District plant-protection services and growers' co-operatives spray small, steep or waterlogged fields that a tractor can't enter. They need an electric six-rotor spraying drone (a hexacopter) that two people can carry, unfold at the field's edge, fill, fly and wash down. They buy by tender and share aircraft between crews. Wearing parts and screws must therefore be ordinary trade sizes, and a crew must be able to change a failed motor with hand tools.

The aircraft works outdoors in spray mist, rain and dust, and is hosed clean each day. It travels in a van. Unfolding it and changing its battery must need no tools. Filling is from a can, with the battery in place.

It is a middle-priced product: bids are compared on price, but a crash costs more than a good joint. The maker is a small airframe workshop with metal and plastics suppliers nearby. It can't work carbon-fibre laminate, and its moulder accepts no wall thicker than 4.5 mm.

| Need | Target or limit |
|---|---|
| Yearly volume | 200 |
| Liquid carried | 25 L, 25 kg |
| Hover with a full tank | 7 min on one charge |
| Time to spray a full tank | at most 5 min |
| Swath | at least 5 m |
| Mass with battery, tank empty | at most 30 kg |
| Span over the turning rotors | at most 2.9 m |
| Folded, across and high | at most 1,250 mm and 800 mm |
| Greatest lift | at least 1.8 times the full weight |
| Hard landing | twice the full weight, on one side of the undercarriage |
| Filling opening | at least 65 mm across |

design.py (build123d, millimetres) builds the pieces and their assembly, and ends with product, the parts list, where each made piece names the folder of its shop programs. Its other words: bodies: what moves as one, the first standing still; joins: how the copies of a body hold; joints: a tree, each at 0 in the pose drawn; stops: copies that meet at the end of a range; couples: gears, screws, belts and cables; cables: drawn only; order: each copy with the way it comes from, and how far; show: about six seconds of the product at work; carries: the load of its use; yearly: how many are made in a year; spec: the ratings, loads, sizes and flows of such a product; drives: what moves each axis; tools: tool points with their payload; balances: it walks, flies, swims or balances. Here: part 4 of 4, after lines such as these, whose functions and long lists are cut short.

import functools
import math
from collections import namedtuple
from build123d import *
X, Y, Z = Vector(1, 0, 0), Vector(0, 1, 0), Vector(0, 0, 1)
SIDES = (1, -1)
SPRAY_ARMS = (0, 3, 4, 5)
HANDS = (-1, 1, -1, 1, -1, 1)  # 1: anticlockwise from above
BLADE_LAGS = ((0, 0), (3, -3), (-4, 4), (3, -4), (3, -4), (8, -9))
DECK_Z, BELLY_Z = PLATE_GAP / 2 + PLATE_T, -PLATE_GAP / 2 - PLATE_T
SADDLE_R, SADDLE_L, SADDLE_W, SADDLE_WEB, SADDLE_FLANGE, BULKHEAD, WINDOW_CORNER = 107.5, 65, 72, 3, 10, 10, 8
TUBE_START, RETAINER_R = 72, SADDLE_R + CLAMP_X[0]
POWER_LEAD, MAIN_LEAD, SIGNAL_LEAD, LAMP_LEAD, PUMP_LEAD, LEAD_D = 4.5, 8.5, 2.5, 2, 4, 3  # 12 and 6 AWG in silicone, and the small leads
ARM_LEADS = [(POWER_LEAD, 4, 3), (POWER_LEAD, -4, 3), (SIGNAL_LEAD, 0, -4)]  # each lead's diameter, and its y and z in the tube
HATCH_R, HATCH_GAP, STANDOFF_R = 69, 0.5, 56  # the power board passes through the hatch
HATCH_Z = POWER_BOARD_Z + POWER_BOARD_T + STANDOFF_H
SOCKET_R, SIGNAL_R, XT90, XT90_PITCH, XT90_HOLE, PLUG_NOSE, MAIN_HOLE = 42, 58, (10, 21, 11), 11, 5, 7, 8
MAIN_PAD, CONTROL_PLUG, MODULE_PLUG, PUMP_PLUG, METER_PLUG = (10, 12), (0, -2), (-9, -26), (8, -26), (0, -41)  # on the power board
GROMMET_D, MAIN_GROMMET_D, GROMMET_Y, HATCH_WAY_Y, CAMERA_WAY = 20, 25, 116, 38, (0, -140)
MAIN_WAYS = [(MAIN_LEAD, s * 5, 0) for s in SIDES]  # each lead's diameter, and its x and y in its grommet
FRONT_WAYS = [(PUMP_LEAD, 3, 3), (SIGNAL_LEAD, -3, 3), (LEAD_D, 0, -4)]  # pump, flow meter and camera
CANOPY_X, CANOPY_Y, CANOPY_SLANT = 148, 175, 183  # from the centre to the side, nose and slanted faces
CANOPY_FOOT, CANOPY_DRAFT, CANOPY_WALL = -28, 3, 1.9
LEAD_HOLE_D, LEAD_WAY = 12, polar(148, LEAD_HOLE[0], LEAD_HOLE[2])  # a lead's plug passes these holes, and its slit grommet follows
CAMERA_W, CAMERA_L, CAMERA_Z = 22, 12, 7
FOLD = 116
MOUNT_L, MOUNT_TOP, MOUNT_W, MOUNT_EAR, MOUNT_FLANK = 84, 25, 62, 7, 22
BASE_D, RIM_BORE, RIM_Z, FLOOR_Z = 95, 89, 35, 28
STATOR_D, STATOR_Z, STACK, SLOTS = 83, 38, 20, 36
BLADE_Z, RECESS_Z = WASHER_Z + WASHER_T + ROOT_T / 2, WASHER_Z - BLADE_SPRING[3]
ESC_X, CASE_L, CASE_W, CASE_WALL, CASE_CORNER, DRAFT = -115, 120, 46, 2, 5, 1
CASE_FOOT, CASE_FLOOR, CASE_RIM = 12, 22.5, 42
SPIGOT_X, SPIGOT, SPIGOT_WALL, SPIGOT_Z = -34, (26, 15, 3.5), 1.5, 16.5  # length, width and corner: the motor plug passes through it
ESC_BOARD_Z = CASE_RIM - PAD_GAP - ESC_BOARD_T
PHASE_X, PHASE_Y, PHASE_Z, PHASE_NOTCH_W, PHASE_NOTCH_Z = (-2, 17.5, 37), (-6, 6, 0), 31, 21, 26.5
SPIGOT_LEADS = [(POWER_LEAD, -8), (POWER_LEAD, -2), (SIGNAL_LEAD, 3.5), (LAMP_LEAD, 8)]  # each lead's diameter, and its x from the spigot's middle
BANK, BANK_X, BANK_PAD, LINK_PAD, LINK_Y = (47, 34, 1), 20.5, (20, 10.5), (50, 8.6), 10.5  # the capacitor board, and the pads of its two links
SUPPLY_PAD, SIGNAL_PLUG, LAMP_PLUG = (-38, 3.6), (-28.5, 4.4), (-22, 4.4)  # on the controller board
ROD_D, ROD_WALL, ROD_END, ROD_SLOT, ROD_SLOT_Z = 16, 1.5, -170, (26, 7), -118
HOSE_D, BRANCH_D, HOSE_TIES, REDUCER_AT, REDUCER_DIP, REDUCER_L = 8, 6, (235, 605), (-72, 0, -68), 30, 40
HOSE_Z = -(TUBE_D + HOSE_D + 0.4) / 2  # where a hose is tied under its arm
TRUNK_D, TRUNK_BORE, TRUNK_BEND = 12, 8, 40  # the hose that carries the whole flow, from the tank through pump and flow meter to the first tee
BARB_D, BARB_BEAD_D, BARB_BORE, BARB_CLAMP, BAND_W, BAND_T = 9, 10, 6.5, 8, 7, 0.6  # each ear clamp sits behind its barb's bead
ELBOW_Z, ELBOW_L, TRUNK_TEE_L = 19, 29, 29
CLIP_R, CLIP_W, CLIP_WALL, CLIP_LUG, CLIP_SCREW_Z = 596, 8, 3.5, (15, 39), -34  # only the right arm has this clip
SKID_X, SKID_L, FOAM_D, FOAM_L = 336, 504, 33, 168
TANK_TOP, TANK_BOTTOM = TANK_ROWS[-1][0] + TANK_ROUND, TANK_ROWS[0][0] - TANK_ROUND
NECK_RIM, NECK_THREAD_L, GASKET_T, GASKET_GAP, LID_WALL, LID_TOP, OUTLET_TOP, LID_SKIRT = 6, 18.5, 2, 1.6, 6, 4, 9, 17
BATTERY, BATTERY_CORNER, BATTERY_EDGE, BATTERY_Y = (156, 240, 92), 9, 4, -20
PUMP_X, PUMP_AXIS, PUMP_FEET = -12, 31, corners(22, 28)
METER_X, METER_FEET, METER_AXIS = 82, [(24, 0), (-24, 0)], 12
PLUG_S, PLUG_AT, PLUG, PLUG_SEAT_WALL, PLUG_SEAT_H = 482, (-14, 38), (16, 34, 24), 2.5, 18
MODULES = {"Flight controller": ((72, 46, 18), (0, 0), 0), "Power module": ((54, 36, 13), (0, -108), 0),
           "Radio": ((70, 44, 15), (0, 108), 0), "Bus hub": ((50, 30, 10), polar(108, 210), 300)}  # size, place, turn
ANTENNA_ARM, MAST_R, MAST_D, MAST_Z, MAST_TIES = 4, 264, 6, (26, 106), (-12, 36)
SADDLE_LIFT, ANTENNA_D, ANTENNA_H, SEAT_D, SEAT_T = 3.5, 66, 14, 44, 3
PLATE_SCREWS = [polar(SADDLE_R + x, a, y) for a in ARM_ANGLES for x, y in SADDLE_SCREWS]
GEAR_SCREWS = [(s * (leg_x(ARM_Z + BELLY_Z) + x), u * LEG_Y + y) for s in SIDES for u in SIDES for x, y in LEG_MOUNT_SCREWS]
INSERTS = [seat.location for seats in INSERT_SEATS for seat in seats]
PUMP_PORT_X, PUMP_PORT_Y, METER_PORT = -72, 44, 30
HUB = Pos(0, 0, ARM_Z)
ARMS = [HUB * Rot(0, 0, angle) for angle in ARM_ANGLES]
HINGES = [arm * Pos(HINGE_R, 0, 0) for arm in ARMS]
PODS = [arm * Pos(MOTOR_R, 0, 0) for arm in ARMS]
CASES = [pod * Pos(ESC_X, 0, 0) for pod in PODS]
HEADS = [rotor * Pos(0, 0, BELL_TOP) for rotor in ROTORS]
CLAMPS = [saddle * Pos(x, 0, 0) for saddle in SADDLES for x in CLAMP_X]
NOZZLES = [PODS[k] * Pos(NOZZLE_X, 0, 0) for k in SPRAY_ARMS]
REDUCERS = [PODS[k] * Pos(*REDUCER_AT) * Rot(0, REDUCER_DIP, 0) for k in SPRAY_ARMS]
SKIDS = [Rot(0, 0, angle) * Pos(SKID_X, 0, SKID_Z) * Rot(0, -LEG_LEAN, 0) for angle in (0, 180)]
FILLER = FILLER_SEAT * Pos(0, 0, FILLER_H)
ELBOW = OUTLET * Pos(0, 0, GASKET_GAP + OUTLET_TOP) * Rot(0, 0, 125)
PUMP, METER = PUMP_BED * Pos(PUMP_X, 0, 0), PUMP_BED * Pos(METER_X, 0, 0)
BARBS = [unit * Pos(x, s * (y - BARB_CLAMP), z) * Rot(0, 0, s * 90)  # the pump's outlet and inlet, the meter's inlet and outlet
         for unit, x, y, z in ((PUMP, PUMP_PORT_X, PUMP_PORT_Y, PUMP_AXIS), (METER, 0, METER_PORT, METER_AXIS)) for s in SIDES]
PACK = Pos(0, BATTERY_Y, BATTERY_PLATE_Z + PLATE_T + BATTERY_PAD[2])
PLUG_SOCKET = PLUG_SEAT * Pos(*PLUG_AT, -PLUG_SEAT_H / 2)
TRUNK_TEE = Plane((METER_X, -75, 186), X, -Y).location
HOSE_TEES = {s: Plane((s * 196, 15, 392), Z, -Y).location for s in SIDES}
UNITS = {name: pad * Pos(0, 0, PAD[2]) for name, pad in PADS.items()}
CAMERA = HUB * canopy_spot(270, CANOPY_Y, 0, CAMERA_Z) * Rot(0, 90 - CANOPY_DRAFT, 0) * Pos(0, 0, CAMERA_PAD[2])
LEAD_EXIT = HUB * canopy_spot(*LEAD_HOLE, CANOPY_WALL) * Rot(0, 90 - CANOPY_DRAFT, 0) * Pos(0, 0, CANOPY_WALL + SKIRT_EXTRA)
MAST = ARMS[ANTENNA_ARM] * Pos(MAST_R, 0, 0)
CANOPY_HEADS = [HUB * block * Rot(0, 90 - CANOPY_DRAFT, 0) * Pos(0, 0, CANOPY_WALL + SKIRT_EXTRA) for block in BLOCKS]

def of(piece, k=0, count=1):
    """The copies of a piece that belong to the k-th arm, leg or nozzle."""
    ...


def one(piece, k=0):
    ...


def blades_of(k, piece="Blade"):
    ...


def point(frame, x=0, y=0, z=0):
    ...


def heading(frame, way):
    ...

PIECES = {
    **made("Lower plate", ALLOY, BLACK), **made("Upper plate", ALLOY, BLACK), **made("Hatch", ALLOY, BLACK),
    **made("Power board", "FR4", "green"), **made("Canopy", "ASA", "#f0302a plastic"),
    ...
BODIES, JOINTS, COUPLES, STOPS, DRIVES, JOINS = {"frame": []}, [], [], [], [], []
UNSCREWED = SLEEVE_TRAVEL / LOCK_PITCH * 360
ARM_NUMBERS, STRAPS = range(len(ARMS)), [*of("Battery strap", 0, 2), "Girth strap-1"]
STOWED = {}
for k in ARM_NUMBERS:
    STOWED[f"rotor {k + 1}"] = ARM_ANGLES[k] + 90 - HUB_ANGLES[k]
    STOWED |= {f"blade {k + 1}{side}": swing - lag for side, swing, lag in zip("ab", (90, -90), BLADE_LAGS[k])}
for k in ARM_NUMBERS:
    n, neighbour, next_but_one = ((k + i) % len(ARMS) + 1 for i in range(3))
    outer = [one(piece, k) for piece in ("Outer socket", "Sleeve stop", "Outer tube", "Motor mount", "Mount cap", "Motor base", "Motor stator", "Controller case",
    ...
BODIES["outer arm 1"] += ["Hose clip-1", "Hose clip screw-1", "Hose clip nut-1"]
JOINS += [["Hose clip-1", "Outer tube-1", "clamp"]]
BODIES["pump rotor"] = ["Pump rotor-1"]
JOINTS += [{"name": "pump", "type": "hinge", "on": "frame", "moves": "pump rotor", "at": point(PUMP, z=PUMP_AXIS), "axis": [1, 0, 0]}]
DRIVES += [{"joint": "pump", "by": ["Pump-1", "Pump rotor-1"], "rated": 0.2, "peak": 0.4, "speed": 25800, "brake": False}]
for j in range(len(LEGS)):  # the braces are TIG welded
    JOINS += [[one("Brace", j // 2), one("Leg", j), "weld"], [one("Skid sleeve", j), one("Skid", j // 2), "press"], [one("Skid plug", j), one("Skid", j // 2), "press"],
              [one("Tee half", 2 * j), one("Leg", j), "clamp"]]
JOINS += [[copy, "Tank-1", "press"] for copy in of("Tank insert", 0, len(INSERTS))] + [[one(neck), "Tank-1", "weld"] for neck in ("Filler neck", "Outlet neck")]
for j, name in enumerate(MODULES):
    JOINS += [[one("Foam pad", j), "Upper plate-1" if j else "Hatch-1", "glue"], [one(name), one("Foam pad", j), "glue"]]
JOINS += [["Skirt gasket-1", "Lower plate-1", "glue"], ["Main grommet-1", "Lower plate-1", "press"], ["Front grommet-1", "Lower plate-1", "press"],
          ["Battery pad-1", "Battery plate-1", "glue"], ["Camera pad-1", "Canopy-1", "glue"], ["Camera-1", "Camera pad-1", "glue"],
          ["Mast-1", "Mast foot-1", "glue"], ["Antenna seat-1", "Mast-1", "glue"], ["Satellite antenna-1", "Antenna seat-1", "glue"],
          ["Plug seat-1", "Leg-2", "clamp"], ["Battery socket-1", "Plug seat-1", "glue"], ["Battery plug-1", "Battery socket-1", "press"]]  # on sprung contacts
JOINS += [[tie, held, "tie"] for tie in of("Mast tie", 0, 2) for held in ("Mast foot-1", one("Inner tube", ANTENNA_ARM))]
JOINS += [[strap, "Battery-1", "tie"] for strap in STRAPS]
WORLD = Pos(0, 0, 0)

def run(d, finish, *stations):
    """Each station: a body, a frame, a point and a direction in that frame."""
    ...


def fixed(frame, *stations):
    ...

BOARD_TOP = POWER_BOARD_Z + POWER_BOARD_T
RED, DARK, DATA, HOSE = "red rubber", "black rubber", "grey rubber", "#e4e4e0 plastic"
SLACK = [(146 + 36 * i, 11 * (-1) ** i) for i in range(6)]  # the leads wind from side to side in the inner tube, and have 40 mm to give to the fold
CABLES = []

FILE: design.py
for k in ARM_NUMBERS:
    arm, hinge, pod, case, outer = ARMS[k], HINGES[k], PODS[k], CASES[k], f"outer arm {k + 1}"
    ends = [(finish, (SOCKET_R, s * XT90_PITCH / 2, BOARD_TOP + 2 * XT90[2]), (SUPPLY_PAD[0] - 2 * s, s * SUPPLY_PAD[1])) for s, finish in zip(SIDES, (DARK, RED))]
    ends += [("white rubber", (SIGNAL_R, 0, BOARD_TOP), (SIGNAL_PLUG[0], -SIGNAL_PLUG[1]))]
    for (finish, start, end), (d, y, z), (_, u) in zip(ends, ARM_LEADS, SPIGOT_LEADS):
        CABLES += [run(d, finish, *fixed(arm, (start, Z), ((SOCKET_R + 14, start[1], start[2] + 14) if y else (TUBE_START, 0, z), X), ((SADDLE_R, y, z), X), *(((r, y + aside, z), X) for r, aside in SLACK)),
                       ("frame", hinge, (-50, y, z), X), (outer, hinge, (70, y, z), X), (outer, case, (SPIGOT_X + u - 50, y, z), X),
                       *((outer, case, (SPIGOT_X + u, 0, level), Z) for level in (SPIGOT_Z, CASE_FLOOR)), (outer, case, (*end, ESC_BOARD_Z), Z))]
    # a braided sleeve guards them at the fold, and is stiff enough to push them back into the tube
    CABLES += [run(14, "black fabric", ("frame", hinge, (-50, 0, 1), X), (outer, hinge, (70, 0, 1), X))]
    CABLES += [run(POWER_LEAD, DARK, (outer, case, (x, y / 3, ESC_BOARD_Z), X * 0.6 - Z), *[(outer, case, (x + 18, y / 2, PHASE_Z), X)] * bool(y),
                   (outer, case, (CASE_L / 2 - 4, y, PHASE_Z), X), (outer, pod, (-RIM_BORE / 2, y, PHASE_Z), X), (outer, pod, (-33, y, STATOR_Z - 4), X + Z * 0.5))
               for x, y in zip(PHASE_X, PHASE_Y)]
    CABLES += [run(3.5, finish, (outer, case, (BANK_X + BANK_PAD[0], s * LINK_Y, CASE_FLOOR + BANK[2]), Z + X * 0.3), (outer, case, (LINK_PAD[0] - 3, s * LINK_Y, ESC_BOARD_Z), Z + X * 0.3))
               for s, finish in zip(SIDES, (DARK, RED))]
    CABLES += [run(LAMP_LEAD, DARK, (outer, case, (LAMP_PLUG[0], -LAMP_PLUG[1], ESC_BOARD_Z), -Z),
                   *((outer, case, (SPIGOT_X + SPIGOT_LEADS[3][1], 0, level), -Z) for level in (CASE_FLOOR, SPIGOT_Z)), (outer, case, (SPIGOT_X + 25, 0, 0), X), (outer, pod, (MOUNT_L / 2, 0, 0), X))]

for s, (d, x, _) in zip(SIDES, MAIN_WAYS):  # battery, plug, power board
    CABLES += [run(d, DARK, *fixed(PACK, ((BATTERY[0] / 2, 48 - s * 5, 42), X)), *fixed(WORLD, ((132, 34 - s * 5, 430), X - Z * 0.8)),
                   *fixed(PLUG_SOCKET, ((0, 28 + s * 3, -PLUG[2] - 26 + s * 5), -Y), ((0, s * 8, -PLUG[2]), Z)))]
    CABLES += [run(d, DARK, *fixed(PLUG_SOCKET, ((0, s * 8, PLUG[2]), Z)), *fixed(HUB, ((95 + s * 4, 30 + s * 4, -50), Y - X), ((42 + s * 2, 104 + s * 5, -53), Y * 0.5 - X)),
                   *fixed(HUB, ((x, GROMMET_Y, BELLY_Z), Z), ((x, 82, 6), -Y), ((s * 8, STANDOFF_R, 6), -Y), ((s * 9, MAIN_PAD[1] + 23, 6), -Y), ((s * MAIN_PAD[0], MAIN_PAD[1], BOARD_TOP), -Z)))]


def socket_on(name, x, side):
    """A lead's end in one of a module's sockets, and the way out of it."""
    length, width, height = MODULES[name][0]
    return "frame", UNITS[name], (x * length / 4, side * width / 2, height * 0.45), Y * side


def into(station):
    return (*station[:3], -station[3])


def on_barb(k):
    """A hose from under its clamp to the barb's tip."""
    return fixed(BARBS[k], ((-BAND_W / 2, 0, 0), X), ((BARB_CLAMP, 0, 0), X))


CABLES += [
    *(run(2.5, finish, *fixed(HUB, ((MODULE_PLUG[0] + s * 2, MODULE_PLUG[1], BOARD_TOP), Z), ((s * 1.5 - 3, -HATCH_WAY_Y, HATCH_Z), Z - Y * 0.3)),
          into(socket_on("Power module", s * 0.12 - 1, 1))) for s, finish in zip(SIDES, (DARK, RED))),
    *(run(2.5, finish, *fixed(HUB, ((CONTROL_PLUG[0] + s * 2, CONTROL_PLUG[1], BOARD_TOP), Z), ((s * 1.5, HATCH_WAY_Y + 2, HATCH_Z + 2), Z)),
          into(socket_on("Flight controller", s * 0.1, 1))) for s, finish in zip(SIDES, ("white rubber", DARK))),
    *(run(2, finish, socket_on("Power module", x + s * 0.1, side), *fixed(HUB, *(((a + s * 1.1, b, DECK_Z + 14), way) for a, b, way in route)), into(socket_on(load, u + s * 0.1, end)))
      for s, finish in zip(SIDES, (DARK, RED)) for x, side, route, load, u, end in (
          (1, 1, [], "Flight controller", 1, -1),
          (0, 1, [(-34, -66, Y - X), (-52, 0, Y), (-34, 58, Y + X)], "Radio", -1, -1),
          (-1, -1, [(-34, -138, -X), (-48, -100, Y), (-52, -62, Y - X * 0.5)], "Bus hub", 1, 1))),
    *(run(LEAD_D, DATA, socket_on(source, x, side), into(socket_on(load, u, end))) for source, x, side, load, u, end in (
        ("Flight controller", 1, 1, "Radio", 1, -1), ("Flight controller", -1, -1, "Bus hub", -1, 1))),
    run(2, DATA, socket_on("Power module", 1.25, 1), into(socket_on("Flight controller", 0, -1))),
    run(LEAD_D, DARK, socket_on("Bus hub", 1, -1), *fixed(HUB, ((-109, -92, DECK_Z + 11), -Y), ((*LEAD_WAY, DECK_Z + 1), -Z), ((*LEAD_WAY, DECK_Z - 3), -Z)), *fixed(LEAD_EXIT, ((0, 0, -18), Z), ((0, 0, 2), Z)),
        *fixed(MAST, ((-62, -22, 60), Z), ((4 - ANTENNA_D / 2, 0, MAST_Z[1] + SEAT_T + 6), X))),
    run(LEAD_D, DARK, ("frame", CAMERA, (CAMERA_W / 2, 0, CAMERA_L / 2), X), *fixed(HUB, ((0, -CANOPY_Y + 10, CANOPY_FOOT - 10), Y), ((FRONT_WAYS[2][1], FRONT_WAYS[2][2] - GROMMET_Y, BELLY_Z), Z),
        ((*CAMERA_WAY, DECK_Z - 4), Z), ((*CAMERA_WAY, DECK_Z + 1), Z), ((13, -138, DECK_Z + 13), X), ((42, -110, DECK_Z + 12), Y), ((46, 30, DECK_Z + 16), Y),
        ((18, 62, DECK_Z + 19), Y * 0.4 - X)), into(socket_on("Radio", 0, -1))),
    *(run(d, DARK, *fixed(HUB, ((*plug, BOARD_TOP), Z), ((x / 2 + 5, -STANDOFF_R, 4 + x / 2), -Y), ((x / 2, -82, x / 2), -Y), ((u, v - GROMMET_Y, BELLY_Z), -Z), ((60, -100 + x, -46), X + Y * 0.6)),
          *fixed(WORLD, ((138, 30 + x, 490), X * 0.4 - Z), ((205, 28 + x, 340), -Z), ((205 + x, -20, 255), -Y - X * 0.2 - Z * 0.7), ((150, -150, 200 - 1.5 * x), -Y - X)), ("frame", unit, at, way))
      for (d, u, v), (x, plug, unit, at, way) in zip(FRONT_WAYS, ((8, PUMP_PLUG, PUMP, (52, -12, PUMP_AXIS), -X), (2, METER_PLUG, METER, (12, -14, METER_AXIS), Y - X)))),

    run(TRUNK_D, HOSE, ("frame", ELBOW, (ELBOW_L - 4, 0, ELBOW_Z), X), *map(into, on_barb(1)[::-1])),
    run(TRUNK_D, HOSE, *on_barb(0), *fixed(PUMP, ((PUMP_PORT_X + TRUNK_BEND, PUMP_PORT_Y + TRUNK_BEND, PUMP_AXIS), X)),
        *fixed(METER, ((-TRUNK_BEND, METER_PORT + TRUNK_BEND, METER_AXIS), X)), *map(into, on_barb(2)[::-1])),
    run(TRUNK_D, HOSE, *on_barb(3), ("frame", TRUNK_TEE, (0, 0, TRUNK_TEE_L - 4), -Z)),
    run(HOSE_D, HOSE, ("frame", TRUNK_TEE, (20, 0, 0), X), *fixed(WORLD, ((150, -40, 200), X * 0.5 + Y + Z * 0.5), ((206, 5, 305), Z)), ("frame", HOSE_TEES[1], (-20, 0, 0), X)),
    run(HOSE_D, HOSE, ("frame", TRUNK_TEE, (-20, 0, 0), -X), *fixed(WORLD, ((0, -85, 185), -X), ((-105, -135, 196), -X - Y), ((-165, -178, 222), Z - X + Y * 0.2),
                                                                 ((-196, -110, 270), Y + Z * 0.4 - X * 0.2), ((-206, 5, 320), Z)),
        ("frame", HOSE_TEES[-1], (-20, 0, 0), X))]
for j, k in enumerate(SPRAY_ARMS):
    outer, side, front = f"outer arm {k + 1}", 1 if k in (0, 5) else -1, k > 3
    end = Z if front else X
    rise = [((side * 188, -48, 440), Z - Y * 0.4 - X * side * 0.3), ((side * 150, -100, 505), Z * 0.7 - Y - X * side)] if front else [((side * 184, 6, 480), Z)]
    CABLES += [run(HOSE_D, HOSE, ("frame", HOSE_TEES[side], tuple(end * 20), end), *fixed(WORLD, *rise), *fixed(ARMS[k], ((HOSE_TIES[0], 0, HOSE_Z), X)),
                   ("frame", HINGES[k], (-70, 0, -44), X), (outer, HINGES[k], (85, 0, -44), X), *((outer, ARMS[k], (r, 0, HOSE_Z), X) for r in (CLIP_R - CLIP_W / 2, HOSE_TIES[1])),
                   (outer, PODS[k], (-170, 0, -32), X - Z * 0.15), (outer, REDUCERS[j], (4 - REDUCER_L / 2, 0, 0), X)),
               run(BRANCH_D, HOSE, (outer, REDUCERS[j], (REDUCER_L / 2 - 4, 0, 0), X), (outer, NOZZLES[j], (-ROD_D / 2 + 1, 0, ROD_SLOT_Z), X * 0.7 - Z),
                   (outer, NOZZLES[j], (0, 0, ROD_END + 14), -Z))]


# ---- Order of assembly
# Leads and hoses have no steps: they are laid with the pieces at their ends. The tees and reducers hang on their hoses, and the ear clamps are crimped on them


def put(copies, way=None, travel=40, frame=WORLD):
    step = {"put": [copies] if isinstance(copies, str) else copies}
    return step if way is None else {**step, "from": heading(frame, way), "travel": travel}


def tied(copies):
    return {"put": copies, "in_place": "tied"}


def group(name, steps, way, travel, frame=WORLD):
    """Built aside, then put in as one."""
    return [{"group": name, "steps": steps}, put("@" + name, way, travel, frame)]


def gear_steps(i):
    frame, pair = SKIDS[i], (2 * i, 2 * i + 1)
    steps = [put(one("Brace", i)), *(put(one("Leg", j), Y * s, 20, frame) for j, s in zip(pair, SIDES)), put(of("Tank bracket", i, 2), Z, 230, frame)]
    if i == 0:
        steps += [put("Plug seat-1", Z, 110, frame), put("Plug seat screw-1", X, 30, frame), put("Plug seat nut-1", -X, 15, frame), put("Battery socket-1", Z, 30, frame)]
    steps += [put(of("Leg mount", i, 2), Z, 40, frame)]
    for j, s in zip(pair, SIDES):
        steps += [put(of("Leg bolt", j, 2), Y * s, 45, frame), put(of("Leg nut", j, 2), -Y * s, 12, frame)]
    steps += [put(one("Skid", i), -Z, 20, frame), *(put([one("Tee half", 2 * j + h) for j in pair], X * s, 20, frame) for h, s in enumerate(SIDES)),
              put(of("Tee screw", i, 4)[::2] + of("Skid screw", i, 2), X, 35, frame), put(of("Tee screw", i, 4)[1::2] + of("Skid nut", i, 2), -X, 20, frame)]
    for j, s in zip(pair, SIDES):
        steps += [put(one("Skid sleeve", j), Y * s, FOAM_L + 5, frame), put(one("Skid plug", j), Y * s, 15, frame)]
    return steps


def tank_steps():
    screws = of("Plate screw", 0, 8)
    return [put("Tank-1"), *(put(one("Tank insert", j), Z, 12, seat) for j, seat in enumerate(INSERTS)), put("Filler neck-1", Z, 10, FILLER), put("Outlet neck-1", -Z, 10),
            put("Outlet gasket-1", -Z, 10), put("Outlet cap-1", -Z, 25), put("Outlet elbow-1", -Z, 12),
            *(put(one(piece), Z, travel, FILLER) for piece, travel in (("Strainer", 80), ("Filler gasket", 10), ("Filler cap", 25), ("Vent valve", 15))),
            put("Battery plate-1", Z, 20), put(screws[:4], Z, 20), put("Battery pad-1", Z, 10), put("Pump plate-1", Z, 20, PUMP), put(screws[4:], Z, 20, PUMP),
            put(["Pump-1", "Pump rotor-1"], Z, 20, PUMP), put("Flow meter-1", Z, 20, PUMP), put(of("Pump screw", 0, 6), Z, 60, PUMP),
            *(put(one("Hose clamp", j), X, 12, frame) for j, frame in enumerate(BARBS))]


def power_unit_steps(k):
    """The upper bearing is pressed onto the shaft by its inner ring, and the lower one's inner ring is backed from below as the shaft goes through."""
    lower, upper = ([one("Bearing outer ring", 2 * k + i), one("Bearing inner ring", 2 * k + i)] for i in (0, 1))
    bell = [put(one("Motor bell", k)), put(one("Motor shaft", k), Z, 50), put(upper, -Z, 40), put(one("Motor magnet ring", k), -Z, 40)]
    mount = [put(one("Motor mount", k)), put(one("Mount dowel", k), Z, 15)]
    return [put(one("Motor base", k)), put(lower, -Z, 20), put(one("Bearing wave washer", k), Z, 15), put(one("Motor stator", k), Z, 35), *group(f"bell {k + 1}", bell, Z, 45),
            put(one("Circlip", k), -Z, 10), *group(f"mount {k + 1}", mount, -Z, 15), put(of("Motor screw", k, 4), -Z, 35), put(one("Controller case", k), -X, 20, ARMS[k]),
            *(put(one(piece, k), Z, 25) for piece in ("Capacitor board", "Phase seal", "Controller board", "Thermal pad", "Heat sink", "Sink plate")),
            put(of("Heat sink screw", k, 4), Z, 25), put(one("Spigot bush", k), -Z, 10)]


def arm_steps(k):
    n, frame = k + 1, ARMS[k]
    sleeve = [put(one("Lock sleeve", k)), put(one("Sleeve O-ring", k), X, 10, frame)]
    steps = [put(one("Inner socket", k)), put(one("Outer socket", k), X, 15, frame), put(one("Hinge pin", k), -Z, 40), *group(f"sleeve {n}", sleeve, X, 125, frame),
             put(one("Sleeve stop", k), X, 30, frame)]
    for i, (piece, way) in enumerate((("Inner tube", -X), ("Outer tube", X))):
        steps += [put(one("Socket collar", 2 * k + i), way, 15, frame), put(one(piece, k), way, 80, frame)]
    steps += [put(of("Cross screw", k, 4)[i::2], Y * s, 12, frame) for i, s in enumerate(SIDES)]
    if k == 0:
        steps += [put("Hose clip-1", X, 340), put("Hose clip screw-1", -Y, 25), put("Hose clip nut-1", Y, 15)]
    steps += [put(of("Collar screw", k, 2), Y, 25, frame), put(of("Collar nut", k, 2), -Y, 20, frame), put(one("Root seal", k), -X, 130, frame),
              *group(f"power unit {n}", power_unit_steps(k), Z, 55), put([one("Clamp cap", len(CLAMPS) + k), one("Mount cap", k)], -Z, 25),
              put(of("Band screw", k, 2) + of("Mount screw", k, 4), -Z, 25), put(one("Lead bush", k), -X, 45, frame),
              *group(f"lamp {n}", [put(one("Lamp lens", k)), put(one("Lamp board", k), -X, 15, frame)], X, 15, frame)]
    if k in SPRAY_ARMS:
        j = SPRAY_ARMS.index(k)
        steps += [put(one("Nozzle foot", j), -Z, 15), put(of("Nozzle screw", j, 2), -Z, 15), put(one("Nozzle rod", j), -Z, 35),
                  put(one("Nozzle body", j), -Z, 25), put(one("Anti-drip valve", j), -X, 12, frame), put(one("Spray cap", j), -Z, 20)]
    return steps


def head_steps(k):
    washers = of("Friction washer", k, 4)
    blades = [step for copy, core in zip(blades_of(k), blades_of(k, "Blade core")) for step in group(copy.lower(), [put(core), put(copy, Z, 20)], Z, 20)]
    return [put(one("Blade hub", k)), put(of("Pivot bush", k, 2), Z, 10), put(of("Blade wave washer", k, 2), Z, 20), put(washers[::2], Z, 20), *blades,
            put(washers[1::2], Z, 10), put(one("Hub plate", k), Z, 10), put(of("Pivot bolt", k, 2), Z, 30)]


ORDER = [*tank_steps(), *group("right gear", gear_steps(0), X, 70), put(of("Tank screw", 0, 4), -Z, 20), *group("left gear", gear_steps(1), -X, 70), put(of("Tank screw", 1, 4), -Z, 20),
         *group("hub floor", [put("Lower plate-1"), put([*of("Board standoff", 0, 6), "Skirt gasket-1"], -Z, 15), put(["Main grommet-1", "Front grommet-1"], Z, 15),
                              put(of("Root saddle", 0, 6) + of("Canopy block", 0, 6), Z, 15),
                              put(of("Lower plate screw", 0, len(PLATE_SCREWS)) + of("Block screw", 0, 6) + of("Retaining screw", 0, 6), -Z, 15)], Z, 20),
         put(of("Gear screw", 0, len(GEAR_SCREWS)), Z, 20),
         *group("power board", [put("Power board-1"), put(of("Motor socket", 0, 6), Z, 10)], Z, 50), put(of("Hatch standoff", 0, 6), Z, 50)]
for k in ARM_NUMBERS:  # each arm is laid into its open saddle, where the retaining screw's tip places it
    ORDER += [*group(f"arm {k + 1}", arm_steps(k), Z, 55), put(of("Clamp cap", k, 2), Z, 30), put(of("Clamp screw", k, 4), Z, 40)]
# The leads of camera and antenna are plugged into their modules before the canopy goes on, and into their own sockets from outside.
ORDER += [put("Upper plate-1", Z, 15), put(of("Upper plate screw", 0, len(PLATE_SCREWS)) + of("Lead grommet", 0, 2), Z, 15),
          put(of("Motor plug", 0, 6), Z, 40), put("Hatch-1", Z, 15), put(of("Hatch screw", 0, 6) + of("Grommet", 0, 2), Z, 15),
          put(of("Foam pad", 0, len(MODULES)), Z, 15), put([one(name) for name in MODULES], Z, 15),
          put("Canopy-1", Z, 90), *(put(one("Canopy screw", j), Z, 15, frame) for j, frame in enumerate(CANOPY_HEADS)), put("Canopy grommet-1", Z, 10, LEAD_EXIT),
          put("Camera pad-1", Z, 15, CAMERA), put("Camera-1", Z, 15, CAMERA),
          *group("antenna", [put("Mast foot-1"), put("Mast-1", Z, 20), put("Antenna seat-1", Z, 20), put("Satellite antenna-1", Z, 10)], Z, 20), tied(of("Mast tie", 0, 2)),
          put("Trunk tee-1", -Z, 150), put("Hose tee-1", X, 200), put("Hose tee-2", -X, 200), put(of("Hose reducer", 0, 4), -Z, 20), tied(of("Hose tie", 0, 8))]
for k in ARM_NUMBERS:
    ORDER += [*group(f"rotor head {k + 1}", head_steps(k), Z, 25), put(of("Hub screw", k, 4), Z, 25)]
ORDER += [put("Battery-1", -Y, 300), tied(STRAPS[:2]), tied(STRAPS[2:]), {**put("Battery plug-1"), "path": [[v * 8 for v in heading(PLUG_SOCKET, -Z)], [40, 0, 10]]}]

STRAIGHT = {f"blade {k + 1}{side}": -lag for k in ARM_NUMBERS for side, lag in zip("ab", BLADE_LAGS[k])}
SPUN = {f"rotor {k + 1}": STOWED[f"rotor {k + 1}"] + HANDS[k] * 1440 for k in ARM_NUMBERS}
SHOW = [{"move": STRAIGHT, "seconds": 0.4}, {"light": True, "seconds": 0.2}, {"move": {**SPUN, "pump": 2880}, "seconds": 3, "steady": True},
        {"move": {name: value for name, value in STOWED.items() if name not in SPUN}, "seconds": 0.8},
        {"move": {f"lock {k + 1}.turn": UNSCREWED for k in ARM_NUMBERS}, "seconds": 0.6},
        *({"move": {f"fold {k + 1}": angle for k in ARM_NUMBERS}, "seconds": seconds} for angle, seconds in ((90, 1), (FOLD, 0.4)))]

product = {
    "name": "Hexacopter agricultural spraying drone, 25 L",
    "yearly": 200,
    "pieces": PIECES,
    "bodies": BODIES,
    "joins": JOINS,
    "joints": JOINTS,
    "couples": COUPLES,
    "stops": STOPS,
    "drives": DRIVES,
    "tools": [{"on": "Tank-1", "at": [0, 0, TANK_TOP], "payload_kg": 25}],
    "carries": [{"on": ["Tank-1"], "newtons": 245}],
    "balances": True,
    # Battery rail, 51.8 V (58.8 V full), 145 A at hover, 175 A at 9 kW and 480 A for a second or two: battery (550 A), anti-spark plug, two 6 AWG leads, power board.
    #   The battery's management board guards the cells; as is usual on multicopters, no fuse can cut the motors off in flight, and only the small outlets have one.
    #   The plug is the isolator; there is no stop button, and the remote locks the motors through the flight controller.
    # Motors 1 to 6: an XT90 socket, two 12 AWG leads and a signal lead each, through the arm to its controller board; three 12 AWG phase leads on to the stator.
    #   Each controller limits its current to 80 A. Two of its eight capacitors are on its own board, and two 14 AWG links reach the others; they share 15 A of ripple at hover.
    #   The motors have no brake and no encoder: the controller reads the rotor's place from the windings.
    # Lamps: 12 V 0.1 A from each controller board, by a thin pair inside the tube. Its plug has two ways and the signal lead's three, so the signal lead can't go into the 12 V socket.
    # Pump: battery rail, 2 A, from the power board's fused outlet, with its pulse input in the same lead. Flow meter: 5 V and pulses, through the power board.
    # Power module: battery rail in. 12 V 2 A by a pair each to radio and bus hub; the radio feeds the camera, and the hub gives the antenna 5 V, each in its data lead.
    #   5 V 2 A by a pair to the flight controller, and from there to the flow meter; a grey lead tells the flight controller the battery's voltage.
    # Data: a grey lead from the flight controller to the radio (serial), and one to the bus hub (CAN).
    "cables": CABLES,
    "order": ORDER,
    "show": SHOW,
    "spec": {"grams": 27000, "volts": 51.8, "watts": 7400, "run_hours": 0.12, "use": "outdoor, wet", "rpm": 4500,
             "loads": [{"on": "Blade hub-1", "newtons": 175, "way": [0, 0, 1], "at": point(HEADS[0], z=BLADE_Z)}],
             "flows": [{"of": "water", "bar": 0.03, "in": point(FILLER, z=GASKET_GAP + LID_TOP), "out": point(ELBOW, ELBOW_L - 6, 0, ELBOW_Z)}]},
}
